We've got a shot at the regional tender for technical colleges: a benchtop three-axis gantry for their automation labs, about 300 a year. It's for dispensing, pick and place, inspection and small press-fit exercises. It ships bare. The colleges add their own servos, drives, cables, limit switches and guard. The motors are 60 mm frame, 200 W, 0.64 N m rated at 3,000 rpm, with a 50 x 3 spigot, four M4 on a 70 mm circle and a 14 x 30 shaft; some have brakes. Their controllers have six drive channels that can be grouped.

They want 180 x 180 mm of travel and 90 mm of lift between the limit switches, with 3 kg on the tool. Speed is 400 mm/s across the bench and 200 mm/s up and down. The tool has to press down with 720 N. It should come back to a point within 0.05 mm. Leave 130 mm clear above the base under the moving parts. Without motors it has to stay inside 600 x 600 x 600 mm wherever the axes are, bolt to a bench, and weigh no more than 25 kg so two people can shift it. Labs are indoors but dusty, and students poke at things, so keep dust and fingers out of the drives. Cables and an air hose must follow the moving parts without dragging.

The tender scores upkeep: a college technician with ordinary hex keys should be able to grease it without opening it up, and swap a whole axis. Price matters, but this is a middle-range machine, not the cheapest on the list. You know us: a small builder of linear axes. Our grinder only does flats and round bores, and I'll pay for tooling only where a part repeats a lot.

---

The press-fit load governs this machine. Moving 3 kg is easy: the whole bridge with its load and the X and Z motors is about 12 kg, and reaching 400 mm/s in a tenth of a second takes 12 × 4 = 48 N. Pressing takes 720 N, and the reaction pushes up at a tool that stands well in front of whatever carries it. I size the guides for that and let the speeds follow.

**Carrying an upward push at the tool**

The first choice is what carries the X axis. A single Y axis along one side, with X reaching out from it, is the cheapest layout. With the tool at the far end of travel the lever is 275 mm, so the carriage sees 720 × 0.275 = 198 N m of roll. With ball rows 33 mm apart, that is 6,000 N on each row. I use two Y axes 350 mm apart with a beam across them. The worst roll is then on the X carriage, where the tool face stands 114 mm ahead of the balls: 82 N m, or 2,490 N a row. Half the push adds 360 N on one side. Spread over about 20 balls at a 45° contact, 2,850 N comes to 200 N a ball.

The Y carriage nearer the tool takes about four fifths of 720 × 0.134 = 96 N m, as pitch. I estimate 280 N on its worst ball and about 2,900 MPa in the groove, against some 4,200 that would dent it.

The 350 mm also lets Z hang between the Y axes. Its 54 mm body, moving about 100 mm each way, stays 17 mm clear of the posts.

**One axis, built four times**

X, both Ys and Z are the same enclosed module in two lengths. That makes 1,200 carriages a year, enough to pay for extrusion dies and a few small moulds, and most spares fit every axis.

For the guide I compare bought 12 mm rails either side of the screw. Two 27 mm blocks and a 22 mm nut need 76 mm of width against 54. That adds 22 mm to each Y module and 22 mm between them, so the machine grows from 526 to about 592 mm wide and uses up nearly all of the 600. I let hardened 100Cr6 strips into the walls of the aluminium body and the sides of the slider instead. Each strip is laid in a milled slot and the lips are staked onto its flanks. The price of this is that the grooves must be ground after staking, and our grinder can't do that, so bodies and sliders go out to a guideway grinder.

For the drive, a belt on a 20 mm pulley gives 0.64 / 0.01 = 64 N, which is hopeless for pressing. A 12 mm ball screw with 5 mm lead gives 2π × 0.64 / 0.005 × 0.9 = 724 N on Z, and 250 mm/s at 3,000 rpm. X and Y take 10 mm lead: 362 N a screw and 500 mm/s. X needs only about 28 N to accelerate and Z about 40 N to lift. The motor couples directly. Its torque puts 15 MPa of shear in the 6 mm drive end.

Two 8 × 22 × 7 angular contact bearings hold the screw at the motor end, and a 626 floats at the other. The thrust acts above the bearing block's four M3 screws, so the upper two carry about 600 N each.

Strokes are 200 and 100 mm between buffers. That leaves 10 mm at each end of X and Y for the switches, and 5 mm on Z. Each carriage needs 72.5 mm from its middle to the body's end, so the bodies are 345 and 245 mm long.

**Keeping dust and fingers out**

Leaving the carriage's slot open would be cheapest, but at 25 mm wide it lets in fingers as well as dust. I close it with a stainless strip 0.1 mm thick. The price is length: the strip's rise makes the hood 120 mm long on a 67 mm slider, and the hood sets the 72.5 mm of end room. The strip lies on magnetic tape over the slot, rises over an acetal guide through the carriage, and felt wipers lay it down again. The coupling sits behind an acrylic window. The key hole underneath is 10 mm wide, which a slim finger can still enter, and the coupling turns just behind it. So a 24 mm square of 0.9 mm stainless sheet closes it. One M3 screw holds this plate, and once loosened lets it swing clear for the key.

**Two Y screws, one straight bridge**

I could drive the left Y screw alone and let the right one idle. I estimate that its drag would pull the tool 0.065 mm off at each reversal, which alone breaks the 0.05 mm target. So both Y screws take a motor and the controller groups them. The colleges therefore need four motors.

The left Y module sits on two dowels and is the datum. The right one has 0.5 mm of float round its screws and is tightened while the bridge is run from end to end. X and Z sit on dowels.

The frame is a 500 × 410 × 10 plate, four 60 × 60 posts 184 mm long and two 12 mm seats. Three posts have bought corner brackets. The plates are milled 6061; at 300 machines they don't justify tooling. The beam is 404 × 58 × 12 with a gusset behind each end, where the press load pushes against it.

**Cables**

Two bought drag chains have 25 × 18 mm inside, room for six 7 mm lines in two rows. The Y chain runs from a tray beside the left module to a raised bracket on the beam. The X chain runs from a shelf behind the beam to a plate on top of the Z adapter. The tray, its brackets, the raised bracket and the plate are S355 and the shelf is 5052, all laser-cut and folded where needed. The X chain's loop is only 69 mm from run to run, a bend of about 34 mm. That is under five times a 7 mm line, where flexing servo cable commonly wants 7.5, so it stays open: the colleges must be asked whether their cable allows it. If not, both chains, which are bought with a 28 mm radius, need a larger one, and the X chain's plate must sit higher.

**Building and servicing it**

Strips are staked and ground first, then balls, caps and nut go into the slider. The slider runs into the body and the end blocks follow. The bearing block is tightened with the carriage run up to it, so the nut centres the screw. Covers, strip and hood close the module. Then come the frame, the Y modules, the bridge, X, the adapter, Z and the chains.

Grease goes in at an M3 port on either side of each carriage and reaches the nut and all four ball turns. A module comes off with four or six M4 screws once whatever it carries is removed. The chain tray overhangs the left Y module, so there it has to come off first. A new right Y module has to be aligned again by running the bridge.

**Check against the brief**

- Travel: met, 200 × 200 × 100 mm between buffers, with the switch zones coming out of that.
- Speed: met, 500 and 250 mm/s at 3,000 rpm.
- 3 kg payload: met; its weight is under a twentieth of the press load.
- 720 N press: not shown. It is 724 N by calculation, with almost no margin, on an assumed efficiency of 0.9 and without bearing, guide and wiper drag. If the measured drag outweighs the help from the carriage's weight, Z needs a torque limit above the rated 0.64 N m. Thrust and raceways are to be tested.
- 0.05 mm return: to be tested. The ball nuts' axial play has no limit in their specification yet and needs one first.
- Space: met. 526 wide, about 500 deep with the chain loop at its foremost, 498 high.
- Mass: 21 kg estimated, to be weighed.
- Clearance: met, 150 mm from the base to the Z module.
- Bench fixing and motor fit: met, with four 9 mm holes in the base and the given motor face on every axis.
- Dust and fingers: the drives are enclosed, with a plate over each key hole; fine dust is to be tested. The bridge can still pinch, so the guard is needed.
- Cables and hose: tight as far as the Z module. Two lines for the X motor, three for a braked Z motor and the hose already fill the Y chain's six places, so switch and tool leads must be thin enough for the gaps; to be tested with the colleges' cables, and the Y chain made wider if they don't fit. Missed on the Z carriage, which has no chain. A third, smaller chain must run there from the Z adapter before release, clear of the posts and the Y modules. Its size, its path and its fixing on a carriage whose face the tool takes are still to be worked out, and the model doesn't have it yet. Bend life is to be tested.
- Upkeep: greasing and module removal are met by the layout; the swap time is to be tested.
- Price: not costed, and the outside grinding is the unknown, to be quoted before we bid.

There are four weak spots. The beam alone would twist 48,000 × 148 / (26,000 × 29,000) = 0.009 rad under a central press, or 1.3 mm at the tool. The X body bolted to it reduces that, but pressing should run to a force or a stop, not a position. Even so the tip, some 145 mm below the beam's middle, swings forward about as far. The twist with the X body must be worked out, and the beam thickened if press fits can't take it. Z sinks when unpowered, so its motor must have a brake. The tool must reach 83 mm down from the middle of its face to pass the Z module's lower end. And the front 36 mm of Y travel lies ahead of the base plate, so a fixture that uses all of it must overhang, and be packed up from the bench if the tool presses there.

design.py (build123d, millimetres) builds the pieces and their assembly, and ends with product, the parts list, where each made piece names the folder of its shop programs. Its other words: bodies: what moves as one, the first standing still; joins: how the copies of a body hold; joints: a tree, each at 0 in the pose drawn; flexible: thin and springy; stops: copies that meet at the end of a range; loops: pins that close a linkage; couples: gears, screws, belts and cables; order: each copy with the way it comes from, and how far; show: about six seconds of the product at work; bends: pressed aside as the other moves; yearly: how many are made in a year; spec: the ratings, loads, sizes and flows of such a product; drives: what moves each axis; tools: tool points with their payload. Part 1 of 3:

FILE: design.py
"""Benchtop three-axis gantry of four strip-sealed ball-screw modules, as it is sold: without motors."""

import math
from collections import defaultdict
from typing import NamedTuple

from build123d import *


RIGHT, LEFT, REAR, FRONT, UP, DOWN = (1, 0, 0), (-1, 0, 0), (0, 1, 0), (0, -1, 0), (0, 0, 1), (0, 0, -1)
SIDES = (-1, 1)
LOW, HIGH = (Align.CENTER, Align.CENTER, Align.MIN), (Align.CENTER, Align.CENTER, Align.MAX)

# ---------------------------------------------------------------- screws and their holes
PITCH = {2.5: 0.45, 3: 0.5, 4: 0.7, 5: 0.8, 6: 1.0, 8: 1.25}
CLEARANCE = {2.5: 2.9, 3: 3.4, 4: 4.5, 5: 5.5, 6: 6.6, 8: 9.0}
COUNTERBORE = {3: 6.0, 4: 8.0, 5: 9.5}
CAP_HEAD = {2.5: (4.5, 2), 3: (5.5, 2.5), 4: (7, 3), 5: (8.5, 4)}  # ISO 4762: across, key
BUTTON_HEAD = {3: (5.7, 2), 4: (7.6, 2.5), 6: (10.5, 4)}  # ISO 7380: across, key
SUNK_HEAD = {2.5: (5.6, 1.5), 8: (17.92, 5)}  # ISO 10642: across, key
CARRIAGE_DOWEL, MODULE_DOWEL = (3, 8), (4, 10)  # across, long; half of each is pressed in
DOWEL_FIT, DOWEL_LEAD_IN = 0.02, 0.3  # a hole is reamed so much under size to hold a dowel, and so much over to slip on it

# ---------------------------------------------------------------- module: x across, y along it from the body's far end, z up from its underside
LONG_STROKE, SHORT_STROKE = 200, 100
END_ROOM = 72.5  # from the body's end to the middle of the carriage on its buffer, which can give 5 before anything else meets
LONG, SHORT = LONG_STROKE + 2 * END_ROOM, SHORT_STROKE + 2 * END_ROOM
BODY_W, BODY_H = 54, 22
BODY_FLOOR, CHANNEL_W = 7, 34
BAND_Z, BAND_DEPTH = (5, 16), 0.6  # shallow band along each side
AXIS_Z = 30
LEDGE_X, LEDGE_FIRST, LEDGE_LAST, LEDGE_PITCH = 23, 43, 27, 100
END_SCREW_X, END_SCREW_Z = 22.5, (5.5, 16.5)
FIXING_X, FIXING_Y = 10, {LONG: (85, 175, 265), SHORT: (45, 200)}
LOCATING_Y, LOCATING_SLOT = 60, 6  # a dowel hole at the far end of the milled underside, and a slot at the motor end

# Each raceway is laid cold into an open seat, and a roller stakes both lips down on its flanks. Only then does a form wheel finish the grooves, both in one
# clamping: the body's from its milled underside and dowel holes, the slider's from its milled pads and dowel holes. That pass is sent out to a guideway grinder.
BALL_D, BALL_COUNT, BALL_X, BALL_Z, RETURN_X = 3, 50, 16.5, 14, 9
CAGE_D = 1.2
ARCH_R, ARCH_CONTACT, GROOVE_PLAY = 0.52 * BALL_D, 45, 0.003  # pointed arch: 280 N on a ball, the most at full thrust, press with 2900 MPa
GROOVE_STOCK = 0.15  # on each flank, for the form wheel
RACE_W, RACE_T, RACE_LAND, RACE_FLANK = 6.2, 3, 0.6, 14
RACE_FACE = RACE_W - 2 * (RACE_T - RACE_LAND) * math.tan(math.radians(RACE_FLANK))
RACE_ROOM = 0.0015  # of its length at each end, for what hardening adds
RAMP_D, RAMP_L, RAMP_DIP = 3.175, 2, 0.2  # eases the balls into each end of a groove
SEAT_PLAY, STAKE_Z, STAKE_W, STAKE_DEPTH = 0.03, 4.3, 1, 1.7  # a side in the open seat; the roller's notches above and below it
SLEEVE_D, SLEEVE_BORE, SLEEVE_ROOM = 5, 3.4, 0.4
TURN_R, TURN_X = (BALL_X - RETURN_X) / 2, (BALL_X + RETURN_X) / 2
INNER_T, INNER_LEAD_IN, ISLAND_R, ISLAND_W = 1.5, 0.3, 2.5, 5.4  # the return guide: its plate, and the half-rounds that the balls run round
CAP_W, CAP_H, CAP_R, CAP_WEB, CAP_WALL, CAP_SCREW_X = 33.2, 7.6, 0.8, 3, 1.8, 3.6
SCOOP_PLAY = 0.25  # round the cap's tongue, which lifts the balls out of the body's groove
CAP_WAY, CAP_WAY_DEPTH, CAP_WAY_RING, INNER_WAY_D = 1.2, 0.8, 4.5, 2  # grease way in the cap's face, round the screws into both turns

COVER_X, COVER_TOP, LEDGE_T, LEDGE_LINE = 19, 47, 1.5, (21.4, 0.3)  # a cover stands on its ledge, and draws out sideways
BODY_TOP = BODY_H - LEDGE_T
BEAD_X, BEAD_R, LIP_T = 20, 1.5, 3
SLOT_W = 25
COVER_SCREW_Y, COVER_SCREW_Z, COVER_PLAY = 9, 34, 0.25
TAPE_W, TAPE_T, TAPE_X, TAPE_PLAY = 3, 1, 15.2, 0.2

SLIDER_L, SLIDER_W, SLIDER_FOOT, SLIDER_SHOULDER, NECK_W = 67, 32, 8, 43, 23
WING_Z, DECK_Z = 47.8, 52.5
LAND_X, LAND_Z, PAD_L = (17, 25), 58, 14.5
TOOL_X, TOOL_Y = 21, 26  # tool face: 4 x M5 on 42 x 52, two dowels 42 apart
PAD_Y = (SLIDER_L - PAD_L) / 2
HOOD_SCREW_Y = PAD_Y / 2
# Grease goes in at either side, by an M3 nipple in place of the plug: across, down the riser, round the nut and into it, on down, and along to both return caps.
OIL_Z, OIL_PLUG, FLAG_Y = 50.3, (3, 4), 6  # beside the port, two threads take the flag of the buyer's limit switches
OIL_RISER_D, OIL_MAIN_D, OIL_BALL_D, OIL_BALL_SEAT = 3.8, 3, 4, 4.2  # a pressed ball shuts the riser's foot

HOOD_W, HOOD_FLAT, HOOD_L, HOOD_NOSE_W = 54, 83, 120, 44  # the black carriage cover
HOOD_RIM, HOOD_TOP, HOOD_NOSE_Z, HOOD_WALL, HOOD_R, HOOD_EDGE = 47.6, 57.7, 53.5, 2, 4, 1.5
HOOD_SKIRT, HOOD_COVE = 1.6, 0.25  # side wall and inner corner
HOOD_NOTCH, HOOD_PLAY = 24, 0.25
WIPER, WIPER_Y = 6, 57.5  # square felt in each nose, which presses the strip back on its magnets and wipes it
DRAFT = 1

STRIP_W, STRIP_T = 33, 0.1
STRIP_LIFT, STRIP_CREST, STRIP_SLOPE, STRIP_R = 7.55, 34.5, 22, 20  # its rise through the carriage
GUIDE_W, GUIDE_L, GUIDE_PLAY = 22, 94, 0.05
PEG_D, PEG_L, PEG_Y, PEG_PLAY = 3, 4, 22, 0.15  # strip and cover keep the pegs in their holes
CLAMP_L, CLAMP_T, CLAMP_Y, CLAMP_X = 7, 0.91, 4, 7.8

END_T, END_H, END_WAIST, END_RIB, END_BROW, END_R = 10, 47.5, 18.5, (31, 38), 46, 2.5  # each side has a rib between two hollows
END_BOSS, BLOCK_BOSS, BOSS_PLAY, BOSS_R = 20, 14, 0.05, 3.5
BOSS_FLOAT = 0.2  # in the channel: each block is screwed tight with its bearings in and the carriage run up to it, so that the nut centres it
BLOCK_RELIEF = 0.5  # of both blocks over the body's underside, so that only the body bears on its bed wherever they settle
END_BORE_FLOOR = -2
BLOCK_W, BLOCK_T, BLOCK_EDGE = 53, 13, 1.5
BLOCK_H = AXIS_Z + BLOCK_W / 2
RECESS_D, RECESS_Y = 38, 6.7
# A clamp coupling 6 x 14, up to 34 across and 40 long, goes onto the screw with the flange off; only the motor's shaft passes the flange.
# Its screw-side hub is tightened through the window, its motor-side hub through the key hole in the underside: a slot across, since a clamp screw lies up to 12.5 off the axis, to either side.
HOUSING_L = 59
HOUSING_BORE, HOUSING_NECK, HOUSING_FLOOR, KEY_HOLE_Y = 35, 28, 25, 60
KEY_HOLE_L, KEY_HOLE_W, KEY_HOLE_DEPTH = 18, 10, 13  # a slim finger still enters, so a plate closes it
KEY_PLATE, KEY_PLATE_Y, KEY_PLATE_SCREW_Y = 24, -4, -12  # square; its middle and its screw, from the hole's middle. Loosened, it swings clear of the hole
HOUSING_END = BLOCK_T + HOUSING_L
HOUSING_SCREW_X, HOUSING_SCREW_Z, SPIGOT_L, SPIGOT_PLAY = 21.5, (23.5, 49), 2, 0.05
WINDOW_Y, WINDOW_W, WINDOW_L, WINDOW_R, WINDOW_T, WINDOW_PLAY = 42, 36, 47, 9, 2, 0.3
WINDOW_SCREW_X, WINDOW_SCREW_Y = 7.8, 19.3
POCKET, POCKET_R, POCKET_MOUTH, POCKET_FLOOR = 30, 3.5, 10, 15
POCKET_DEEP_R = 6  # corners below the mouth
FLANGE_W, FLANGE_T, FLANGE_BORE, FLANGE_EDGE, FLANGE_SCREW = 58, 11, 28, 0.5, (13, 21)
PILOT_D, PILOT_DEPTH, MOTOR_PCD = 50, 6, 70  # face for a 60 mm servo motor: pilot 50 H7, 4 x M4 on a 70 circle, shaft 14 x 30
LEAD_IN = 0.4

SCREW_D, SCREW_BORE, LONG_LEAD, SHORT_LEAD = 12, 14, 10, 5
NUT_D, NUT_L, NUT_FLANGE, NUT_SCREW = 22, 40, (30, 23, 6), (11.5, 8.5)
NUT_GROOVE_W, NUT_GROOVE_D, NUT_PORT_D = 3, 20, 2  # for grease
FIXED_BEARING, FREE_BEARING = (8, 22, 7, 12.5), (6, 19, 6, 10.2)  # 708A and 626: bore, outside, width, inner ring
FREE_BEARING_Y = 4
RING_Y = RECESS_Y + 0.6  # the pair stands proud of its seat by more than matched rings may be under width, so that the retainer clamps it
SEAT_Y = RING_Y - 2 * FIXED_BEARING[2]
RETAINER_D, RETAINER_BORE, RETAINER_T, RETAINER_PCD = 37.6, 18, 3.5, 29.5
SPACER_D, SPACER_BORE, SPACER_L = 11.5, 8.1, 5
LOCK_NUT_W, LOCK_NUT_L, LOCK_THREAD_Y = 14, 6.5, (10, 20)
DRIVE_D, DRIVE_END = 6, 38
CLIP_T, CLIP_GROOVE, CLIP_GROOVE_W = 0.7, 5.7, 0.8  # DIN 471 6 x 0.7
BUFFER_D, BUFFER_BORE, BUFFER_SEAT, BUFFER_GRIP = 22, 14, 3.5, 0.5  # 95 Shore A, pressed down to a shoulder
BUFFER_L = END_ROOM - SLIDER_L / 2 - END_BOSS + BUFFER_SEAT

# ---------------------------------------------------------------- gantry
BASE_W, BASE_D, BASE_T, BENCH_HOLE = 500, 410, 10, (228, 180)
POST_W, POST_H, POST_X, POST_Y = 60, 184, 175, 145
CORE = 15  # 60 x 60 profile of the 30 series: slots 8 wide and cores for M8, 30 apart
T_OPEN, T_LIP, T_WIDE, T_SIDE, T_DEPTH, POST_WALL, CORNER_VOID = 8.2, 2.1, 16.5, 2.6, 9, 2.2, 4.2
ANGLE_W, ANGLE_WALL, ANGLE_RIB, ANGLE_HOLE, ANGLE_SLOT, ANGLE_SCREW = 58, 5, 3, 44, 14, 24
SEAT_T, SEAT_L = 12, 2 * POST_Y + POST_W
SEAT_FLOAT = 0.5  # round the fixing screws, for the right module to follow the bridge
POST_TOP = BASE_T + POST_H
Y_BED, Y_START, Y_AT = POST_TOP + SEAT_T, -180, 235  # underside, far end of the body, carriage along it
BRIDGE_Y = Y_START + Y_AT
PLATE_T, FOOT_L = 12, 64
FOOT_Z = Y_BED + LAND_Z
BEAM_L, BEAM_H, BEAM_Z = 2 * POST_X + BODY_W, 58, FOOT_Z + PLATE_T
BEAM_SCREW_X, GUSSET_SCREW_Z = 10, (23, 35)
GUSSET_L, GUSSET_H, GUSSET_TOP, GUSSET_HEEL = 26, 46, 17, 24
X_START, X_AT = 172, 199
X_AXIS_Z, X_BED = BEAM_Z + BEAM_H / 2, BRIDGE_Y - PLATE_T / 2
Z_X, Z_BED, Z_START, Z_AT = X_START - X_AT, X_BED - LAND_Z - PLATE_T, 170, END_ROOM
ADAPTER_Y, ADAPTER_WING, ADAPTER_R, ADAPTER_SCREW_X = (25, 219), (70, 66), 4, 14
ADAPTER_MID = X_AXIS_Z - Z_START

LINK_P, LINK_H, LINK_W, LINK_INSIDE, LINK_BEND = 33.3, 23, 34, 25, 70  # drag chain 18 x 25
LINK_BACK = 0.7  # how far a joint gives the wrong way
LINK_CHEEK, LINK_GAP, LINK_PIN, LINK_ROOF, LINK_BAR = 2.1, 0.3, 7.5, 1.8, 14
LINK_PANEL, LINK_PANELS, LINK_SUNK = (12.5, 20.5), ((-4.5, 9.5), (-11.5, -6.5)), 1  # two sunk panels in each side: along, high, deep
END_LINK_L, END_LINK_TIP, END_LINK_FLOOR, END_LINK_SCREW = 33, 11, 2.5, (20, 6.5)
TRAY_T, HANGER_T, ARM_T = 1.9, 2.28, 2.66  # each bears a hand's 100 N at its tip
TRAY_R, HANGER_R = 3, 3.5  # inside the bends, as tight as S355 goes
TRAY_X, TRAY_Y, TRAY_Z, TRAY_H, TRAY_NOTCH = (-276, -196), (-245, 175), 230, 20, (12, 8)
TRAY_SLOT_Y, TRAY_SLOT_X, TRAY_SLOT_L, TRAY_FLANGE_SLOTS, TRAY_CHAMFER = -210, 10.5, 15, (-210, -150), 10
STAY_T, STAY_R, STAY_W, STAY_REACH, STAY_DROP, STAY_SCREW, STAY_STUDS = 3.04, 6, 50, 63, 62, 50, (22, 53)
SHELF_T, SHELF_R, SHELF_X, SHELF_W, SHELF_Z, SHELF_DROP = 1.9, 2, (-172, 175), 42, 323, 24
SHELF_NOTCH = (12, 6)  # lets a key at the X module's screws: along the beam, and into the top
SHELF_SCREW_X, SHELF_SCREW_Z = (-140, 30, 150), 307
HANGER_X, HANGER_Y, HANGER_RISE, HANGER_SLOT_X, HANGER_SLOT_Y, HANGER_SLOT_L, HANGER_SLOT = (-266, -205.5, -113), (26, 62), 40, (-194, -123), 8.5, 10, (-258, -215)
ARM_W, ARM_L = 46, 122  # plate for the X chain
CORNER_R = 4
Y_CHAIN_X, Y_CHAIN_FIXED, Y_CHAIN_MOVING, Y_CHAIN_SAG = -241, 139, 23, (0, 17, 18, 18, 20, 50)
X_CHAIN_Y, X_CHAIN_FIXED, X_CHAIN_MOVING, X_CHAIN_SAG = 82, -129, -17, (-2, -2, -2, -2, -2, 45)
LOWER_RUN = 8  # links
BEAM_TOP, ADAPTER_TOP = BEAM_Z + BEAM_H, Z_START + ADAPTER_Y[1]


# ---------------------------------------------------------------- hole patterns
class Holes(NamedTuple):
    """Holes of one kind in one face."""
    at: list  # their mouths
    out: tuple  # the way the face looks
    d: float  # drilled, reamed or thread diameter
    depth: float
    kind: str = "drilled"  # or tapped, reamed
    through: bool = False
    counterbore: tuple = None  # diameter, depth
    countersink: float = 0

    @property
    def core(self):
        """Diameter and depth of the drill under a thread."""
        return round(self.d - PITCH[self.d], 2 if self.d < 3.5 else 1), self.depth + 3 * PITCH[self.d]

    def mouths(self, below=0):
        return [Plane(Vector(p) - Vector(self.out) * below, z_dir=self.out).location for p in self.at]

    def seats(self):
        """Where the screws' heads bear."""
        return self.mouths(self.counterbore[1] if self.counterbore else 0)


def grid(xs, ys, zs):
    return [(x, y, z) for x in xs for y in ys for z in zs]


def pair(size, middle=0):
    return middle - size, middle + size


def tapped(at, out, m, depth, through=False):
    return Holes(at, out, m, depth, "tapped", through)


def reamed(at, out, d, depth, through=False):
    return Holes(at, out, round(d, 2), depth, "reamed", through, countersink=d + 2 * DOWEL_LEAD_IN)


def holding(at, out, dowel):
    return reamed(at, out, dowel[0] - DOWEL_FIT, dowel[1] / 2)


def passing(at, out, m, depth, sunk=0):
    return Holes(at, out, CLEARANCE[m], depth, through=True, counterbore=(COUNTERBORE[m], sunk) if sunk else None)


def countersunk(at, out, m, depth):
    return Holes(at, out, CLEARANCE[m], depth, through=True, countersink=SUNK_HEAD[m][0])


def cut(*patterns):
    """Cuts hole patterns out of the part that is being built. Threads are plain, at their major diameter."""
    for holes in patterns:
        with Locations(*holes.mouths()):
            Cylinder(holes.d / 2, holes.depth, align=HIGH, mode=Mode.SUBTRACT)
            if holes.kind == "tapped" and not holes.through:
                Cylinder(holes.core[0] / 2, holes.core[1], align=HIGH, mode=Mode.SUBTRACT)
            if holes.counterbore:
                Cylinder(holes.counterbore[0] / 2, holes.counterbore[1], align=HIGH, mode=Mode.SUBTRACT)
            if holes.countersink:
                Cone(holes.d / 2, holes.countersink / 2, (holes.countersink - holes.d) / 2, align=HIGH, mode=Mode.SUBTRACT)


def ledge_ys(length):
    return [LEDGE_FIRST, *range(int(length) - LEDGE_LAST, LEDGE_FIRST, -LEDGE_PITCH)]


def locating_ys(length):
    return LOCATING_Y, length - LOCATING_Y


def body_holes(length):
    """For the side covers (whose screws also hold the buyer's switch brackets), the fixing screws, a dowel, and the blocks at both ends."""
    return (tapped(grid(pair(LEDGE_X), ledge_ys(length), [BODY_TOP]), UP, 3, 5.5),
            tapped(grid(pair(FIXING_X), FIXING_Y[length], [0]), DOWN, 4, BODY_FLOOR, True),
            reamed([(0, LOCATING_Y, 0)], DOWN, MODULE_DOWEL[0] + DOWEL_FIT, BODY_FLOOR, True),
            tapped(grid(pair(END_SCREW_X), [0], END_SCREW_Z), FRONT, 3, 7),
            tapped(grid(pair(END_SCREW_X), [length], END_SCREW_Z), REAR, 3, 7))


def cover_holes(length, side):
    """In the ledge, and at both ends of the wall."""
    return (passing(grid([side * LEDGE_X], ledge_ys(length), [BODY_H]), UP, 3, LEDGE_T),
            countersunk(grid([side * COVER_X], (COVER_SCREW_Y, length - COVER_SCREW_Y), [COVER_SCREW_Z]), (side, 0, 0), 2.5, COVER_X - CHANNEL_W / 2))


def boss_holes(way):
    """For the strip clamp and both side covers, in a boss that points this way along the module."""
    side = CHANNEL_W / 2 - BOSS_PLAY
    return (tapped(grid(pair(CLAMP_X), [way * CLAMP_Y], [COVER_TOP]), UP, 3, 4.6),
            tapped([(side, way * COVER_SCREW_Y, COVER_SCREW_Z)], RIGHT, 2.5, 4.8),
            tapped([(-side, way * COVER_SCREW_Y, COVER_SCREW_Z)], LEFT, 2.5, 4.8))


RIDGE_Z = HOOD_TOP - HOOD_WALL
TOOL_HOLES = tapped(grid(pair(TOOL_X), pair(TOOL_Y), [LAND_Z]), UP, 5, LAND_Z - WING_Z, True)
TOOL_DOWELS = holding(grid(pair(TOOL_X), [0], [LAND_Z]), UP, CARRIAGE_DOWEL)
HOOD_THREADS = tapped(grid(pair(TOOL_X), pair(HOOD_SCREW_Y), [RIDGE_Z]), UP, 2.5, RIDGE_Z - WING_Z, True)
PEG_HOLES = Holes(grid([0], pair(PEG_Y), [DECK_Z]), UP, PEG_D, PEG_L + 1)
NUT_THREADS = tapped(grid(pair(NUT_SCREW[0]), [SLIDER_L / 2], pair(NUT_SCREW[1], AXIS_Z)), REAR, 3, 7)
CAP_THREADS = [tapped(grid(pair(CAP_SCREW_X), [s * SLIDER_L / 2], [BALL_Z]), (0, s, 0), 2.5, 6.5) for s in SIDES]
RETURN_BORES = [Holes(grid(pair(RETURN_X), [s * SLIDER_L / 2], [BALL_Z]), (0, s, 0), SLEEVE_D, SLIDER_L / 2, through=True, countersink=SLEEVE_D + 2 * DOWEL_LEAD_IN) for s in SIDES]
FLAG_THREADS = [tapped(grid([s * LAND_X[1]], pair(FLAG_Y), [OIL_Z]), (s, 0, 0), 2.5, 5) for s in SIDES]
OIL_THREADS = [tapped([(s * LAND_X[1], 0, OIL_Z)], (s, 0, 0), OIL_PLUG[0], OIL_PLUG[1] + 1) for s in SIDES]
OIL_WAYS = [Holes(port.at, port.out, port.core[0], LAND_X[1], through=True) for port in OIL_THREADS]
OIL_RISER = Holes([(0, 0, SLIDER_FOOT)], DOWN, OIL_RISER_D, OIL_Z - SLIDER_FOOT - 0.5)
OIL_SEAT = reamed(OIL_RISER.at, DOWN, OIL_BALL_D - 0.03, OIL_BALL_SEAT)
OIL_MAINS = [Holes([(0, s * SLIDER_L / 2, BALL_Z)], (0, s, 0), OIL_MAIN_D, SLIDER_L / 2, through=True) for s in SIDES]
HOOD_HOLES = countersunk(grid(pair(TOOL_X), pair(HOOD_SCREW_Y), [HOOD_TOP]), UP, 2.5, HOOD_WALL)
GUIDE_TOP = COVER_TOP + STRIP_LIFT - GUIDE_PLAY
CAP_HOLES = passing(grid(pair(CAP_SCREW_X), [0], [CAP_WEB]), UP, 2.5, CAP_WEB)
INNER_HOLES = (passing(grid(pair(CAP_SCREW_X), [0], [INNER_T]), UP, 2.5, INNER_T), Holes([(0, 0, INNER_T)], UP, INNER_WAY_D, INNER_T, through=True),
               Holes(grid((*pair(RETURN_X), *pair(BALL_X)), [0], [INNER_T]), UP, SLEEVE_BORE, INNER_T + SPIGOT_L, through=True))
NUT_HOLES = passing(grid(pair(NUT_SCREW[0]), pair(NUT_SCREW[1]), [NUT_FLANGE[2]]), UP, 3, NUT_FLANGE[2])
CLAMP_HOLES = passing(grid(pair(CLAMP_X), [0], [CLAMP_T]), UP, 3, CLAMP_T)
END_HOLES = passing(grid(pair(END_SCREW_X), [-END_T], END_SCREW_Z), FRONT, 3, END_T, 3.5)
BLOCK_HOLES = passing(grid(pair(END_SCREW_X), [BLOCK_T], END_SCREW_Z), REAR, 3, BLOCK_T, 6.5)
RETAINER_SCREW = RETAINER_PCD / 2 * math.sqrt(0.5)
RETAINER_THREADS = tapped(grid(pair(RETAINER_SCREW), [RECESS_Y], pair(RETAINER_SCREW, AXIS_Z)), REAR, 2.5, 6)
RETAINER_HOLES = countersunk(grid(pair(RETAINER_SCREW), pair(RETAINER_SCREW), [RETAINER_T]), UP, 2.5, RETAINER_T)
HOUSING_THREADS = tapped(grid(pair(HOUSING_SCREW_X), [BLOCK_T], HOUSING_SCREW_Z), REAR, 4, 8.2)
HOUSING_HOLES = passing(grid(pair(HOUSING_SCREW_X), [HOUSING_END], HOUSING_SCREW_Z), REAR, 4, HOUSING_L, 6)
FLANGE_THREADS = tapped(grid(pair(FLANGE_SCREW[0]), [HOUSING_END], pair(FLANGE_SCREW[1], AXIS_Z)), REAR, 4, 8.2)
FLANGE_HOLES = passing(grid(pair(FLANGE_SCREW[0]), pair(FLANGE_SCREW[1]), [FLANGE_T]), UP, 4, FLANGE_T, 8)
MOTOR_SCREW = MOTOR_PCD / 2 * math.sqrt(0.5)
MOTOR_THREADS = tapped(grid(pair(MOTOR_SCREW), pair(MOTOR_SCREW), [FLANGE_T]), UP, 4, FLANGE_T, True)
WINDOW_THREADS = tapped(grid(pair(WINDOW_SCREW_X), pair(WINDOW_SCREW_Y, WINDOW_Y), [BLOCK_H - WINDOW_T]), UP, 3, 5)
WINDOW_HOLES = passing(grid(pair(WINDOW_SCREW_X), pair(WINDOW_SCREW_Y), [WINDOW_T]), UP, 3, WINDOW_T)
KEY_PLATE_THREAD = tapped([(0, KEY_HOLE_Y + KEY_PLATE_SCREW_Y, BLOCK_H - BLOCK_W)], DOWN, 3, 5)
KEY_PLATE_HOLE = passing([(0, KEY_PLATE_SCREW_Y, CLAMP_T)], UP, 3, CLAMP_T)

POSTS = [(x, y) for x in pair(POST_X) for y in pair(POST_Y)]
POST_CORES = [(x + a, y + b) for x, y in POSTS for a in pair(CORE) for b in pair(CORE)]
POST_THREADS = [tapped(grid(pair(CORE), pair(CORE), [z]), out, 8, 18) for z, out in ((0, DOWN), (POST_H, UP))]
ANGLE_ROWS = (ANGLE_SCREW, ANGLE_HOLE)
BENCH_HOLES = passing(grid(pair(BENCH_HOLE[0]), pair(BENCH_HOLE[1]), [BASE_T]), UP, 8, BASE_T)
BASE_HOLES = countersunk([(x, y, 0) for x, y in POST_CORES], DOWN, 8, BASE_T)
BASE_THREADS = tapped([(x + a, y - math.copysign(POST_W / 2 + b, y), BASE_T) for x, y in POSTS for a in pair(CORE) for b in ANGLE_ROWS], UP, 6, BASE_T, True)
SEAT_HOLES = countersunk([(x, y + b, SEAT_T) for x in pair(CORE) for y in pair(POST_Y) for b in pair(CORE)], UP, 8, SEAT_T)
SEAT_FIXING = passing(grid(pair(FIXING_X), [Y_START + y for y in FIXING_Y[LONG]], [0]), DOWN, 4, SEAT_T, 6)._replace(d=4 + 2 * SEAT_FLOAT)
SEAT_DOWELS = holding(grid([0], [Y_START + y for y in locating_ys(LONG)], [SEAT_T]), UP, MODULE_DOWEL)
GUSSET_SCREW_Y = (PLATE_T + GUSSET_L) / 2
FOOT_HOLES = passing(grid(pair(TOOL_X), pair(TOOL_Y), [PLATE_T]), UP, 5, PLATE_T, 5.5)
FOOT_DOWELS = reamed(grid(pair(TOOL_X), [0], [0]), DOWN, CARRIAGE_DOWEL[0] + DOWEL_FIT, PLATE_T, True)  # the carriage's enter from below, the beam's from above
FOOT_UPWARD = passing(grid(pair(BEAM_SCREW_X), (0, GUSSET_SCREW_Y), [0]), DOWN, 5, PLATE_T, 5.5)
GUSSET_X = POST_X + BEAM_SCREW_X
GUSSET_THREADS = (tapped(grid([0], [0], GUSSET_SCREW_Z), FRONT, 5, 11), tapped([(0, GUSSET_L / 2, 0)], DOWN, 5, 11))
X_FIXING = [X_START - y for y in FIXING_Y[LONG]]
BEAM_FIXING = passing(grid(X_FIXING, [PLATE_T / 2], pair(FIXING_X, BEAM_H / 2)), REAR, 4, PLATE_T, 6)
BEAM_HOLES = passing(grid(pair(GUSSET_X), [-PLATE_T / 2], GUSSET_SCREW_Z), FRONT, 5, PLATE_T, 5.5)
BEAM_FOOT_THREADS = tapped([(x + a, 0, 0) for x in pair(POST_X) for a in pair(BEAM_SCREW_X)], DOWN, 5, 11)
BEAM_FOOT_DOWELS = holding([(x + a, 0, 0) for x in pair(POST_X) for a in pair(TOOL_X)], DOWN, CARRIAGE_DOWEL)
BEAM_DOWELS = holding(grid([X_START - y for y in locating_ys(LONG)], [-PLATE_T / 2], [BEAM_H / 2]), FRONT, MODULE_DOWEL)
BEAM_SHELF_THREADS = tapped(grid(SHELF_SCREW_X, [PLATE_T / 2], [SHELF_SCREW_Z - BEAM_Z]), REAR, 4, PLATE_T, True)
BEAM_HANGER_THREADS = tapped(grid(HANGER_SLOT_X, [0], [BEAM_H]), UP, 4, 8)
ADAPTER_HOLES = passing(grid(pair(TOOL_Y), pair(TOOL_X, ADAPTER_MID), [0]), UP, 5, PLATE_T, 5.5)
ADAPTER_DOWELS = reamed(grid([0], pair(TOOL_X, ADAPTER_MID), [-PLATE_T]), DOWN, CARRIAGE_DOWEL[0] + DOWEL_FIT, PLATE_T, True)
ADAPTER_MODULE_DOWELS = holding(grid([0], locating_ys(SHORT), [0]), UP, MODULE_DOWEL)
ADAPTER_FIXING = passing(grid(pair(FIXING_X), FIXING_Y[SHORT], [-PLATE_T]), DOWN, 4, PLATE_T, 6)
ADAPTER_THREADS = tapped(grid(pair(ADAPTER_SCREW_X), [ADAPTER_Y[1]], [-PLATE_T / 2]), REAR, 4, 8)
TRAY_STUDS = Holes(grid([-POST_X - POST_W / 2 - x for x in STAY_STUDS], pair(POST_Y), [TRAY_Z + TRAY_T]), UP, 4, TRAY_T, through=True)
STAY_HOLES = (passing(grid([-STAY_T], pair(CORE), [-STAY_SCREW]), LEFT, 6, STAY_T), Holes(grid([-x for x in STAY_STUDS], [0], [-STAY_T]), DOWN, 5, STAY_T, through=True),
              Holes(grid(pair(END_LINK_SCREW[1], Y_CHAIN_X + POST_X + POST_W / 2), [Y_CHAIN_FIXED + END_LINK_SCREW[0] - POST_Y], [-STAY_T]), DOWN, 5, STAY_T, through=True))
SHELF_Y = BRIDGE_Y + PLATE_T / 2
SHELF_HOLES = (passing(grid(SHELF_SCREW_X, [SHELF_Y + SHELF_T], [SHELF_SCREW_Z]), REAR, 4, SHELF_T),
               passing(grid([X_CHAIN_FIXED - END_LINK_SCREW[0]], pair(END_LINK_SCREW[1], X_CHAIN_Y), [SHELF_Z]), UP, 4, SHELF_T))
ARM_HOLES = (passing(grid(pair(ADAPTER_SCREW_X), [PLATE_T / 2], [ARM_T]), UP, 4, ARM_T),
             passing(grid([X_CHAIN_MOVING - END_LINK_SCREW[0] - Z_X], pair(END_LINK_SCREW[1], X_CHAIN_Y - Z_BED), [ARM_T]), UP, 4, ARM_T))


# ---------------------------------------------------------------- outlines
def across(y):
    """A sketch plane across a module, with x and z as its axes. Its normal points to -y."""
    return Plane.XZ.offset(-y)


def mirrored(half):
    """A whole outline from its right half, which runs upward."""
    return [*half, *[(-p[0], *p[1:]) for p in reversed(half)]]


def outline(corners):
    """A face through corners (x, y), or (x, y, radius) where they are rounded."""
    with BuildSketch(mode=Mode.PRIVATE) as sketch:
        with BuildLine():
            Polyline(*[c[:2] for c in corners], close=True)
        make_face()
        for corner in corners:
            if len(corner) > 2:
                fillet(sketch.vertices().sort_by_distance((*corner[:2], 0))[0], corner[2])
    face = sketch.sketch.face()
    return face if face.normal_at().Z > 0 else -face


def band(middle, thickness, radius):
    """The section of a bent sheet or strip about its middle line; radius is that of the middle line."""
    with BuildSketch(mode=Mode.PRIVATE) as sketch:
        points, sides = [Vector(p) for p in middle], {s: [] for s in SIDES}
        for k, p in enumerate(points):
            before, after = (p - points[k - 1] if k else points[1] - p).normalized(), (points[k + 1] - p if k < len(points) - 1 else p - points[k - 1]).normalized()
            mitre = (before + after).rotate(Axis.Z, 90) / (1 + before.dot(after))
            turn = before.cross(after).Z
            for s in SIDES:
                q = p + mitre * s * thickness / 2
                sides[s].append((q.X, q.Y, radius - s * math.copysign(thickness / 2, turn)) if abs(turn) > 1e-6 else (q.X, q.Y))
        add(outline(sides[-1] + sides[1][::-1]))
    return sketch.sketch


def race_section():
    return outline(mirrored([(RACE_W / 2, -RACE_T), (RACE_W / 2, RACE_LAND - RACE_T), (RACE_FACE / 2, 0)]))


def race_seat(face_x, way, staked):
    """Corners, rising, of a raceway's seat in the wall at face_x; it lies to that way. Until it is staked, it is a plain slot."""
    if staked:
        half = [(0, STAKE_Z + STAKE_W / 2), (STAKE_DEPTH, STAKE_Z), (0, STAKE_Z - STAKE_W / 2), (0, RACE_FACE / 2), (RACE_T - RACE_LAND, RACE_W / 2), (RACE_T, RACE_W / 2)]
    else:
        half = [(0, RACE_W / 2 + SEAT_PLAY), (RACE_T, RACE_W / 2 + SEAT_PLAY)]
    return [(face_x + way * deep, BALL_Z - z) for deep, z in half] + [(face_x + way * deep, BALL_Z + z) for deep, z in reversed(half)]


def body_section(staked=True, stock=0):
    """stock: what the extrusion has more on the underside, the top, the channel's walls and the seats."""
    side, wall, top = BODY_W / 2, CHANNEL_W / 2 - stock, BODY_TOP + stock
    seat = [(x, z - math.copysign(stock, z - BALL_Z)) for x, z in race_seat(wall, 1, staked)]
    return outline(mirrored([(side, -stock, 0.8), (side, BAND_Z[0]), (side - BAND_DEPTH, BAND_Z[0] + BAND_DEPTH), (side - BAND_DEPTH, BAND_Z[1] - BAND_DEPTH), (side, BAND_Z[1]),
                             (side, top), (wall, top), *seat[::-1], (wall, BODY_FLOOR)]))


TAPE_Z = COVER_TOP - TAPE_T - TAPE_PLAY


def cover_section(side):
    wall, lip, groove, (line, nick) = CHANNEL_W / 2, COVER_TOP - LIP_T, pair(TAPE_W / 2 + TAPE_PLAY, TAPE_X), LEDGE_LINE
    corners = [(wall, BODY_TOP), (BODY_W / 2, BODY_TOP), (BODY_W / 2, BODY_H, 0.8), (line + nick, BODY_H), (line, BODY_H - nick), (line - nick, BODY_H),
               (COVER_X, BODY_H, 0.4), (COVER_X, lip - 1), (BEAD_X, lip), (BEAD_X, COVER_TOP, BEAD_R),
               (groove[1], COVER_TOP), (groove[1], TAPE_Z), (groove[0], TAPE_Z), (groove[0], COVER_TOP),
               (SLOT_W / 2, COVER_TOP, 0.4), (SLOT_W / 2, lip, 0.4), (wall, lip, 0.8)]
    return outline([(side * x, *rest) for x, *rest in corners])


def slider_section(staked=True, stock=0):
    """stock: what the extrusion has more on the pads and in the seats."""
    side, neck, top = SLIDER_W / 2, NECK_W / 2, LAND_Z + stock
    seat = [(min(x + stock, side), z - math.copysign(stock, z - BALL_Z)) for x, z in race_seat(side, -1, staked)]
    with BuildSketch(mode=Mode.PRIVATE) as sketch:
        add(outline(mirrored([(side, SLIDER_FOOT, 0.5), *seat, (side, SLIDER_SHOULDER, 1), (neck, SLIDER_SHOULDER, 0.5), (neck, WING_Z, 0.5),
                              (LAND_X[1], WING_Z, 0.5), (LAND_X[1], top), (LAND_X[0], top), (LAND_X[0], DECK_Z, 0.5)])))
        with Locations((0, AXIS_Z)):
            Circle(SCREW_BORE / 2, mode=Mode.SUBTRACT)
    return sketch.sketch


def post_section():
    half, lip = POST_W / 2, POST_W / 2 - T_LIP
    floor, taper = half - T_DEPTH, T_DEPTH - T_LIP - T_SIDE
    slot = outline(mirrored([(T_WIDE / 2 - taper, floor), (T_WIDE / 2, lip - T_SIDE), (T_WIDE / 2, lip), (T_OPEN / 2, lip), (T_OPEN / 2, half - 0.5), (T_OPEN / 2 + 1, half + 0.5)]))
    waist, arm = 2 * CORE - floor, CORE - T_WIDE / 2 - POST_WALL
    void = outline(mirrored([(waist, 0), (waist, floor - 1), (arm, floor - 1 + waist - arm), (arm, half - POST_WALL, 1)]))
    with BuildSketch(mode=Mode.PRIVATE) as sketch:
        RectangleRounded(POST_W, POST_W, 2)
        with PolarLocations(0, 4):
            add(void, mode=Mode.SUBTRACT)
            with Locations((-CORE, 0), (CORE, 0)):
                add(slot, mode=Mode.SUBTRACT)
        with GridLocations(2 * CORE, 2 * CORE, 2, 2):
            Circle(POST_THREADS[0].core[0] / 2, mode=Mode.SUBTRACT)
        with GridLocations(POST_W - 7.4, POST_W - 7.4, 2, 2):
            Circle(CORNER_VOID / 2, mode=Mode.SUBTRACT)
    return sketch.sketch


def boss_section():
    """What enters the body and the side covers from an end block."""
    foot, side, tongue = CHANNEL_W / 2 - BOSS_FLOAT, CHANNEL_W / 2 - BOSS_PLAY, SLOT_W / 2 - BOSS_FLOAT
    knee = COVER_TOP - LIP_T - 1.5
    return outline(mirrored([(foot, BODY_FLOOR + BOSS_FLOAT, 1), (foot, BODY_TOP), (side, AXIS_Z), (side, knee - side + tongue), (tongue, knee, BOSS_R), (tongue, COVER_TOP)]))


def end_section(ribbed=True):
    rise = BEAD_X - END_WAIST
    side = [(END_WAIST, BODY_H, END_R), (END_WAIST, END_RIB[0] - rise, END_R), (BEAD_X, END_RIB[0]), (BEAD_X, END_RIB[1]), (END_WAIST, END_RIB[1] + rise, END_R),
            (END_WAIST, END_BROW - rise, END_R), (BEAD_X, END_BROW)] if ribbed else [(BEAD_X, BODY_H)]
    return outline(mirrored([(BODY_W / 2, BLOCK_RELIEF, 1), (BODY_W / 2, BODY_H, 1), *side, (BEAD_X, END_H, 1)]))


def chamfered(width, bottom, top, edge=BLOCK_EDGE):
    side = width / 2
    return outline(mirrored([(side - edge, bottom), (side, bottom + edge), (side, top - edge), (side - edge, top)]))


def adapter_section():
    side, wing = BODY_W / 2, ADAPTER_WING[0] / 2
    low, high = pair(ADAPTER_WING[1] / 2, ADAPTER_MID)
    return outline(mirrored([(side, ADAPTER_Y[0], 1), (side, low, ADAPTER_R), (wing, low, 2), (wing, high, 2), (side, high, ADAPTER_R), (side, ADAPTER_Y[1], 1)]))


def gusset_section():
    return outline([(0, 0), (GUSSET_L, 0), (GUSSET_L, GUSSET_HEEL, 2), (GUSSET_TOP, GUSSET_H, 2), (0, GUSSET_H)])


def bore(d, mouth, floor, lead_in=True):
    """A bore along a module's axis from y = mouth to y = floor, with its lead-in."""
    with Locations(Plane((0, mouth, AXIS_Z), z_dir=(0, mouth - floor, 0)).location):
        Cylinder(d / 2, abs(mouth - floor), align=HIGH, mode=Mode.SUBTRACT)
        if lead_in:
            Cone(d / 2, d / 2 + LEAD_IN, LEAD_IN, align=HIGH, mode=Mode.SUBTRACT)


def spigot(d, root, lead_in=LEAD_IN):
    """A pilot that stands on the plane root, with its lead-in."""
    with Locations(root.location):
        Cylinder((d - SPIGOT_PLAY) / 2, SPIGOT_L - lead_in, align=LOW)
    with Locations(root.offset(SPIGOT_L).location):
        Cone((d - SPIGOT_PLAY) / 2, (d - SPIGOT_PLAY) / 2 - lead_in, lead_in, align=HIGH)


# ---------------------------------------------------------------- module: body and covers
def module_body(length, staked=True):
    with BuildPart() as body:
        with BuildSketch(across(0)):
            add(body_section(staked))
        extrude(amount=-length)
        with BuildSketch():
            with Locations((0, locating_ys(length)[1])):
                SlotOverall(LOCATING_SLOT, MODULE_DOWEL[0] + DOWEL_FIT, rotation=90)
        extrude(amount=BODY_FLOOR, mode=Mode.SUBTRACT)
        cut(*body_holes(length))
    return body.part


def make_long_body():
    return module_body(LONG)


def make_short_body():
    return module_body(SHORT)


BALL_RISE, ARCH_SHIFT = BALL_X - SLIDER_W / 2, ARCH_R - BALL_D / 2 - GROOVE_PLAY  # the balls' middle over a raceway's face; each flank's centre beyond it
ARCH_CENTRES = [(s * ARCH_SHIFT * math.cos(math.radians(ARCH_CONTACT)), BALL_RISE + ARCH_SHIFT * math.sin(math.radians(ARCH_CONTACT))) for s in SIDES]


def race_ramps(length):
    """The middle line of the ramp at each end of a groove, from outside to where it has left the flanks."""
    ends = ((RACE_ROOM * length, 1), ((1 - RACE_ROOM) * length, -1))
    slope = (RAMP_DIP + (RAMP_D - BALL_D) / 2 / math.sin(math.radians(ARCH_CONTACT))) / RAMP_L
    return [[Vector(0, y + way * run, BALL_RISE - RAMP_DIP + slope * run) for run in (-RAMP_L, 3 * RAMP_L)] for y, way in ends]


def raceway(length):
    """For a seat that runs along y from 0 to length. Its face lies on z = 0, its groove looks up."""
    with BuildSketch() as arch:
        for centre, mode in zip(ARCH_CENTRES, (Mode.ADD, Mode.INTERSECT)):
            with Locations(centre):
                Circle(ARCH_R, mode=mode)
    with BuildPart() as race:
        with BuildSketch(across(RACE_ROOM * length)):
            add(race_section())
            add(arch.sketch, mode=Mode.SUBTRACT)
        extrude(amount=(2 * RACE_ROOM - 1) * length)
        for start, end in race_ramps(length):
            with Locations(Plane(start, x_dir=RIGHT, z_dir=end - start).location):
                Cylinder(RAMP_D / 2, (end - start).length, rotation=(0, 0, 90), align=LOW, mode=Mode.SUBTRACT)
    return race.part


def make_long_raceway():
    return raceway(LONG)


def make_short_raceway():
    return raceway(SHORT)


def make_slider_raceway():
    return raceway(SLIDER_L)


def side_cover(length, side):
    """Left and right are one extrusion, drilled from opposite ends."""
    with BuildPart() as cover:
        with BuildSketch(across(COVER_PLAY)):
            add(cover_section(side))
        extrude(amount=2 * COVER_PLAY - length)
        cut(*cover_holes(length, side))
    return cover.part


def make_long_left_cover():
    return side_cover(LONG, -1)


def make_long_right_cover():
    return side_cover(LONG, 1)


def make_short_left_cover():
    return side_cover(SHORT, -1)


def make_short_right_cover():
    return side_cover(SHORT, 1)


def make_tape(length):
    with BuildPart() as tape:
        with Locations((0, length / 2, TAPE_Z)):
            Box(TAPE_W, length - 1, TAPE_T, align=LOW)
    return tape.part


def make_strip(length, carriage):
    """A flat strip, drawn as the carriage lifts it."""
    low = COVER_TOP + STRIP_T / 2
    foot = STRIP_CREST + STRIP_LIFT / math.tan(math.radians(STRIP_SLOPE))
    middle = [(0.5, low), (carriage - foot, low), (carriage - STRIP_CREST, low + STRIP_LIFT), (carriage + STRIP_CREST, low + STRIP_LIFT), (carriage + foot, low), (length - 0.5, low)]
    with BuildPart() as strip:
        with BuildSketch(Plane.YZ):
            add(band(middle, STRIP_T, STRIP_R))
        extrude(amount=STRIP_W / 2, both=True)
        cut(passing(grid(pair(CLAMP_X), (CLAMP_Y, length - CLAMP_Y), [COVER_TOP + STRIP_T]), UP, 3, STRIP_T))
    return strip.part


def make_strip_clamp():
    with BuildPart() as clamp:
        with BuildSketch():
            RectangleRounded(STRIP_W, CLAMP_L, 1)
        extrude(amount=CLAMP_T)
        cut(CLAMP_HOLES)
    return clamp.part


# ---------------------------------------------------------------- module: carriage
def make_slider(staked=True):
    with BuildPart() as slider:
        with BuildSketch(across(0)):
            add(slider_section(staked))
        extrude(amount=SLIDER_L / 2, both=True)
        with Locations(*grid([0], pair(HOOD_SCREW_Y), [RIDGE_Z])):  # the cover passes between the pads
            Box(BODY_W, PAD_Y - PAD_L, LAND_Z - RIDGE_Z, align=LOW, mode=Mode.SUBTRACT)
        bore(NUT_D, SLIDER_L / 2, SLIDER_L / 2 - NUT_L - 1)
        cut(TOOL_HOLES, TOOL_DOWELS, HOOD_THREADS, PEG_HOLES, NUT_THREADS, *CAP_THREADS, *RETURN_BORES, *FLAG_THREADS)
        cut(*OIL_THREADS, *OIL_WAYS, OIL_RISER, OIL_SEAT, *OIL_MAINS)
        with Locations(*OIL_RISER.mouths(OIL_RISER.depth)):  # the drill's point opens into the cross way
            Cone(0, OIL_RISER_D / 2, 0.2 * OIL_RISER_D, align=HIGH, mode=Mode.SUBTRACT)
    return slider.part


def make_return_sleeve():
    """It lies between the spigots of both return guides."""
    with BuildPart() as sleeve:
        Cylinder(SLEEVE_D / 2 - 0.05, SLIDER_L - 2 * SPIGOT_L - SLEEVE_ROOM)
        Hole(SLEEVE_BORE / 2)
    return sleeve.part


def make_return_guide():
    """The inner wall of both turns. It lies on the slider at z = 0; its spigots enter the return bores, and its islands locate the cap"""
    with BuildPart() as island:
        with BuildSketch():
            Rectangle(ISLAND_R, ISLAND_W, align=(Align.MAX, Align.CENTER))
            with Locations((-TURN_R, 0)):
                Circle(SLEEVE_BORE / 2, mode=Mode.SUBTRACT)
        revolve(axis=Axis.Y, revolution_arc=180)
    with BuildPart() as guide:
        with BuildSketch():
            RectangleRounded(CAP_W, CAP_H, CAP_R)
        extrude(amount=INNER_T)
        for x in pair(RETURN_X):
            spigot(SLEEVE_D, Plane((x, 0, 0), z_dir=DOWN), INNER_LEAD_IN)
        cut(*INNER_HOLES)
        with Locations(*grid(pair(TURN_X), [0], [INNER_T])):
            add(island.part)
    return guide.part


def return_cap_outside():
    """Its face toward the return guide lies on z = 0."""
    lobe = TURN_R + SLEEVE_BORE / 2 + CAP_WALL
    with BuildPart() as cap:
        with BuildSketch(Plane.XZ):
            Rectangle(2 * TURN_X, 2 * CAP_WEB)
            with Locations((-TURN_X, 0), (TURN_X, 0)):
                Circle(lobe)
        extrude(amount=CAP_H, both=True)
        with BuildSketch():
            RectangleRounded(CAP_W, CAP_H, CAP_R)
            with Locations((-BALL_X, 0), (BALL_X, 0)):  # the tongues
                Circle(BALL_D / 2 - SCOOP_PLAY)
        extrude(amount=lobe + 1, taper=DRAFT, mode=Mode.INTERSECT)
    return cap.part


def make_return_cap():
    with BuildPart() as turn:  # the outer wall of a turn, and the seat of its island
        with BuildSketch():
            with BuildLine():
                rim = ThreePointArc((TURN_R, -SLEEVE_BORE / 2), (TURN_R + SLEEVE_BORE / 2, 0), (TURN_R, SLEEVE_BORE / 2))
                Polyline(rim @ 1, (0, SLEEVE_BORE / 2 + 0.15), (0, -SLEEVE_BORE / 2 - 0.15), rim @ 0)
            make_face()
            Rectangle(ISLAND_R + SPIGOT_PLAY, ISLAND_W + 2 * SPIGOT_PLAY, align=(Align.MIN, Align.CENTER))
        revolve(axis=Axis.Y)
    with BuildPart() as cap:
        add(return_cap_outside())
        with Locations((-TURN_X, 0), (TURN_X, 0)):  # the balls turn here from the raceway into the sleeve
            add(turn.part.rotate(Axis.Y, 90), mode=Mode.SUBTRACT)
        with BuildSketch():  # grease way
            Rectangle(2 * RETURN_X, CAP_WAY)
            with Locations((-CAP_SCREW_X, 0), (CAP_SCREW_X, 0)):
                Circle(CAP_WAY_RING / 2)
        extrude(amount=CAP_WAY_DEPTH, mode=Mode.SUBTRACT)
        cut(CAP_HOLES)
    return cap.part

def make_ball_chain():
    """One circuit round its own middle, lying along y."""
    straight = SLIDER_L + 2 * INNER_T
    with BuildPart() as chain:
        with BuildSketch(mode=Mode.PRIVATE) as track:
            SlotCenterToCenter(straight, 2 * TURN_R, rotation=90)
        with BuildSketch():
            SlotCenterToCenter(straight, 2 * TURN_R + CAGE_D, rotation=90)
            SlotCenterToCenter(straight, 2 * TURN_R - CAGE_D, rotation=90, mode=Mode.SUBTRACT)
        extrude(amount=CAGE_D / 4, both=True)
        with Locations(*[track.wire() @ (k / BALL_COUNT) for k in range(BALL_COUNT)]):
            Sphere(BALL_D / 2)
    return chain.part


def make_strip_guide():
    thickness, slope = GUIDE_TOP - DECK_Z, math.radians(STRIP_SLOPE)
    crest, middle = STRIP_CREST - thickness / 2 * math.tan(slope / 2), (GUIDE_TOP + DECK_Z) / 2
    tip = middle - (GUIDE_L / 2 + 1 - crest) * math.tan(slope)
    with BuildPart() as guide:
        with BuildSketch(Plane.YZ):
            add(band([(-GUIDE_L / 2 - 1, tip), (-crest, middle), (crest, middle), (GUIDE_L / 2 + 1, tip)], thickness, STRIP_R - thickness / 2 - 2))
            Rectangle(GUIDE_L, 4 * GUIDE_TOP, mode=Mode.INTERSECT)
        extrude(amount=GUIDE_W / 2, both=True)
        with Locations(*PEG_HOLES.at):
            Cylinder((PEG_D - PEG_PLAY) / 2, PEG_L, align=HIGH)
        chamfer(guide.edges().filter_by(GeomType.CIRCLE).filter_by_position(Axis.Z, DECK_Z - PEG_L - 0.01, DECK_Z - PEG_L + 0.01), LEAD_IN)
    return guide.part


def hood_form(wall=0, skirt=0, edge=HOOD_EDGE):
    """The carriage cover's outside, or with a wall the room in it."""
    side, top, end = HOOD_W / 2 - skirt, HOOD_TOP - wall, HOOD_L / 2 - wall
    half = [(HOOD_NOSE_W / 2 - skirt, -end, HOOD_R - wall), (side, -HOOD_FLAT / 2, 2 * HOOD_R), (side, HOOD_FLAT / 2, 2 * HOOD_R), (HOOD_NOSE_W / 2 - skirt, end, HOOD_R - wall)]
    with BuildPart() as form:
        with BuildSketch(Plane.XY.offset(HOOD_RIM)):
            add(outline(mirrored(half)))
        extrude(amount=HOOD_TOP - HOOD_RIM + 1, taper=DRAFT)
        with BuildSketch(Plane.YZ):
            add(outline(mirrored([(HOOD_L / 2 + 1, HOOD_RIM), (HOOD_L / 2 + 1, HOOD_NOSE_Z - wall), (HOOD_FLAT / 2, top, HOOD_R)])))
        extrude(amount=HOOD_W, both=True, mode=Mode.INTERSECT)
        crown = [e for e in form.edges() if e.bounding_box().min.Z > HOOD_RIM + 1]
        fillet([e for e in crown if abs(e.center().X) > 1 or abs(e.center().Y) > end - 2], edge)
    return form.part


def make_carriage_cover():
    with BuildPart() as hood:
        add(hood_form())
        add(hood_form(HOOD_WALL, HOOD_SKIRT, HOOD_COVE), mode=Mode.SUBTRACT)
        with Locations(*grid(pair(TOOL_X), (-PAD_Y, 0, PAD_Y), [RIDGE_Z - 1])):  # windows for the pads
            Box(LAND_X[1] - LAND_X[0] + 2 * HOOD_PLAY, PAD_L + 2 * HOOD_PLAY, 2 * HOOD_WALL, align=LOW, mode=Mode.SUBTRACT)
        with BuildSketch(Plane.YZ):  # notches at the grease ports
            add(outline(mirrored([(HOOD_NOTCH / 2 + 2, HOOD_RIM), (HOOD_NOTCH / 2 - 1, RIDGE_Z - 1, 1)])))
        extrude(amount=HOOD_W, both=True, mode=Mode.SUBTRACT)
        cut(HOOD_HOLES)
    return hood.part


def make_wiper():
    """Stuck under the cover's sloping nose, and drawn flattened where it lies on the strip"""
    slope = math.atan2(HOOD_TOP - HOOD_NOSE_Z, (HOOD_L - HOOD_FLAT) / 2 + 1)
    with BuildPart() as wiper:
        with BuildSketch(Plane.YZ):
            with Locations(Location((WIPER_Y, RIDGE_Z - (WIPER_Y - HOOD_FLAT / 2) * math.tan(slope)), -math.degrees(slope))):
                Rectangle(WIPER, WIPER, align=Align.MAX)
        extrude(amount=STRIP_W / 2, both=True)
        split(bisect_by=Plane.XY.offset(COVER_TOP + STRIP_T / 2))
    return wiper.part


# ---------------------------------------------------------------- module: ends and drive
def make_end_block():
    with BuildPart() as block:
        with BuildSketch(across(0)):
            add(end_section())
        extrude(amount=END_T)
        with BuildSketch(across(0)):
            add(boss_section())
        extrude(amount=-END_BOSS)
        bore(BUFFER_D - BUFFER_GRIP, END_BOSS, END_BOSS - BUFFER_SEAT)
        bore(FREE_BEARING[1], END_BOSS - BUFFER_SEAT, END_BORE_FLOOR)
        cut(END_HOLES, *boss_holes(1))
    return block.part


def make_bearing_block():
    """Its origin lies at the body's motor end."""
    with BuildPart() as block:
        with BuildSketch(across(0)):
            add(chamfered(BLOCK_W, BLOCK_RELIEF, BLOCK_H))
        extrude(amount=-BLOCK_T)
        with BuildSketch(across(0)):
            add(boss_section())
        extrude(amount=BLOCK_BOSS)
        bore(RECESS_D, BLOCK_T, RECESS_Y)
        bore(FIXED_BEARING[1], RECESS_Y, SEAT_Y)
        bore(BUFFER_D - BUFFER_GRIP, -BLOCK_BOSS, BUFFER_SEAT - BLOCK_BOSS)
        bore(FREE_BEARING[1], BUFFER_SEAT - BLOCK_BOSS, SEAT_Y, lead_in=False)
        cut(BLOCK_HOLES, RETAINER_THREADS, HOUSING_THREADS, *boss_holes(-1))
    return block.part


def make_coupling_housing():
    """Its origin lies at the body's motor end."""
    with BuildPart() as housing:
        with BuildSketch(across(BLOCK_T)):
            add(chamfered(BLOCK_W, BLOCK_H - BLOCK_W, BLOCK_H))
        extrude(amount=-HOUSING_L)
        spigot(RECESS_D, Plane((0, BLOCK_T, AXIS_Z), z_dir=FRONT))
        bore(HOUSING_BORE, HOUSING_END, HOUSING_FLOOR)
        bore(HOUSING_NECK, HOUSING_FLOOR, BLOCK_T - SPIGOT_L, lead_in=False)
        with BuildSketch(Plane((0, WINDOW_Y, BLOCK_H))):
            RectangleRounded(WINDOW_W, WINDOW_L, WINDOW_R)
        extrude(amount=-WINDOW_T, mode=Mode.SUBTRACT)
        with BuildSketch(Plane((0, WINDOW_Y, BLOCK_H))):
            RectangleRounded(POCKET, POCKET, POCKET_R)
        extrude(amount=-POCKET_MOUTH, mode=Mode.SUBTRACT)
        with BuildSketch(Plane((0, WINDOW_Y, BLOCK_H))):
            RectangleRounded(POCKET, POCKET, POCKET_DEEP_R)
        extrude(amount=POCKET_FLOOR - BLOCK_H, mode=Mode.SUBTRACT)
        with BuildSketch(Plane((0, KEY_HOLE_Y, BLOCK_H - BLOCK_W))):
            SlotOverall(KEY_HOLE_L, KEY_HOLE_W)
        extrude(amount=KEY_HOLE_DEPTH, mode=Mode.SUBTRACT)
        cut(HOUSING_HOLES, FLANGE_THREADS, WINDOW_THREADS, KEY_PLATE_THREAD)
    return housing.part


def make_window():
    with BuildPart() as window:
        with BuildSketch():
            RectangleRounded(WINDOW_W - 2 * WINDOW_PLAY, WINDOW_L - 2 * WINDOW_PLAY, WINDOW_R - WINDOW_PLAY)
        extrude(amount=WINDOW_T)
        cut(WINDOW_HOLES)
    return window.part


def make_key_plate():
    """It lies on the housing's underside at z = 0, with its origin at the key hole's middle."""
    with BuildPart() as plate:
        with BuildSketch():
            with Locations((0, KEY_PLATE_Y)):
                RectangleRounded(KEY_PLATE, KEY_PLATE, 2)
        extrude(amount=CLAMP_T)
        cut(KEY_PLATE_HOLE)
    return plate.part


def make_motor_flange():
    with BuildPart() as flange:
        with BuildSketch():
            add(chamfered(FLANGE_W, -FLANGE_W / 2, FLANGE_W / 2, FLANGE_EDGE))
        extrude(amount=FLANGE_T)
        spigot(HOUSING_BORE, Plane((0, 0, 0), z_dir=DOWN))
        with Locations((0, 0, FLANGE_T)):
            Cylinder(PILOT_D / 2, PILOT_DEPTH, align=HIGH, mode=Mode.SUBTRACT)
            Cone(PILOT_D / 2, PILOT_D / 2 + LEAD_IN, LEAD_IN, align=HIGH, mode=Mode.SUBTRACT)
            Hole(FLANGE_BORE / 2)
        cut(FLANGE_HOLES, MOTOR_THREADS)
    return flange.part


def make_retainer():
    with BuildPart() as retainer:
        Cylinder(RETAINER_D / 2, RETAINER_T, align=LOW)
        Hole(RETAINER_BORE / 2)
        chamfer(retainer.edges().filter_by(GeomType.CIRCLE).group_by(Axis.Z)[-1], 0.3)
        cut(RETAINER_HOLES)
    return retainer.part


def make_spacer():
    with BuildPart() as spacer:
        Cylinder(SPACER_D / 2, SPACER_L, align=LOW)
        Hole(SPACER_BORE / 2)
        chamfer(spacer.edges().filter_by(GeomType.CIRCLE).group_by(Axis.Z)[-1], 0.3)
    return spacer.part


def make_buffer():
    with BuildPart() as buffer:
        Cylinder(BUFFER_D / 2, BUFFER_L, align=LOW)
        Hole(BUFFER_BORE / 2)
    return buffer.part


def make_ball_screw(length):
    """Along z, which is the module's y. The ball thread is plain."""
    shoulder = FREE_BEARING_Y + FREE_BEARING[2]
    steps = [(FREE_BEARING[0], FREE_BEARING_Y - 2.5), (CLIP_GROOVE, FREE_BEARING_Y - CLIP_GROOVE_W), (FREE_BEARING[0], FREE_BEARING_Y), (SCREW_D, shoulder),
             (FIXED_BEARING[0], length + SEAT_Y), (DRIVE_D, length + LOCK_THREAD_Y[1]), (0, length + DRIVE_END)]
    with BuildPart() as screw:
        for (d, start), (_, end) in zip(steps, steps[1:]):
            with Locations((0, 0, start)):
                Cylinder(d / 2, end - start, align=LOW)
        rims = screw.edges().filter_by(GeomType.CIRCLE).sort_by(Axis.Z)
        chamfer([rims[0], rims[-1]], LEAD_IN)
    return screw.part
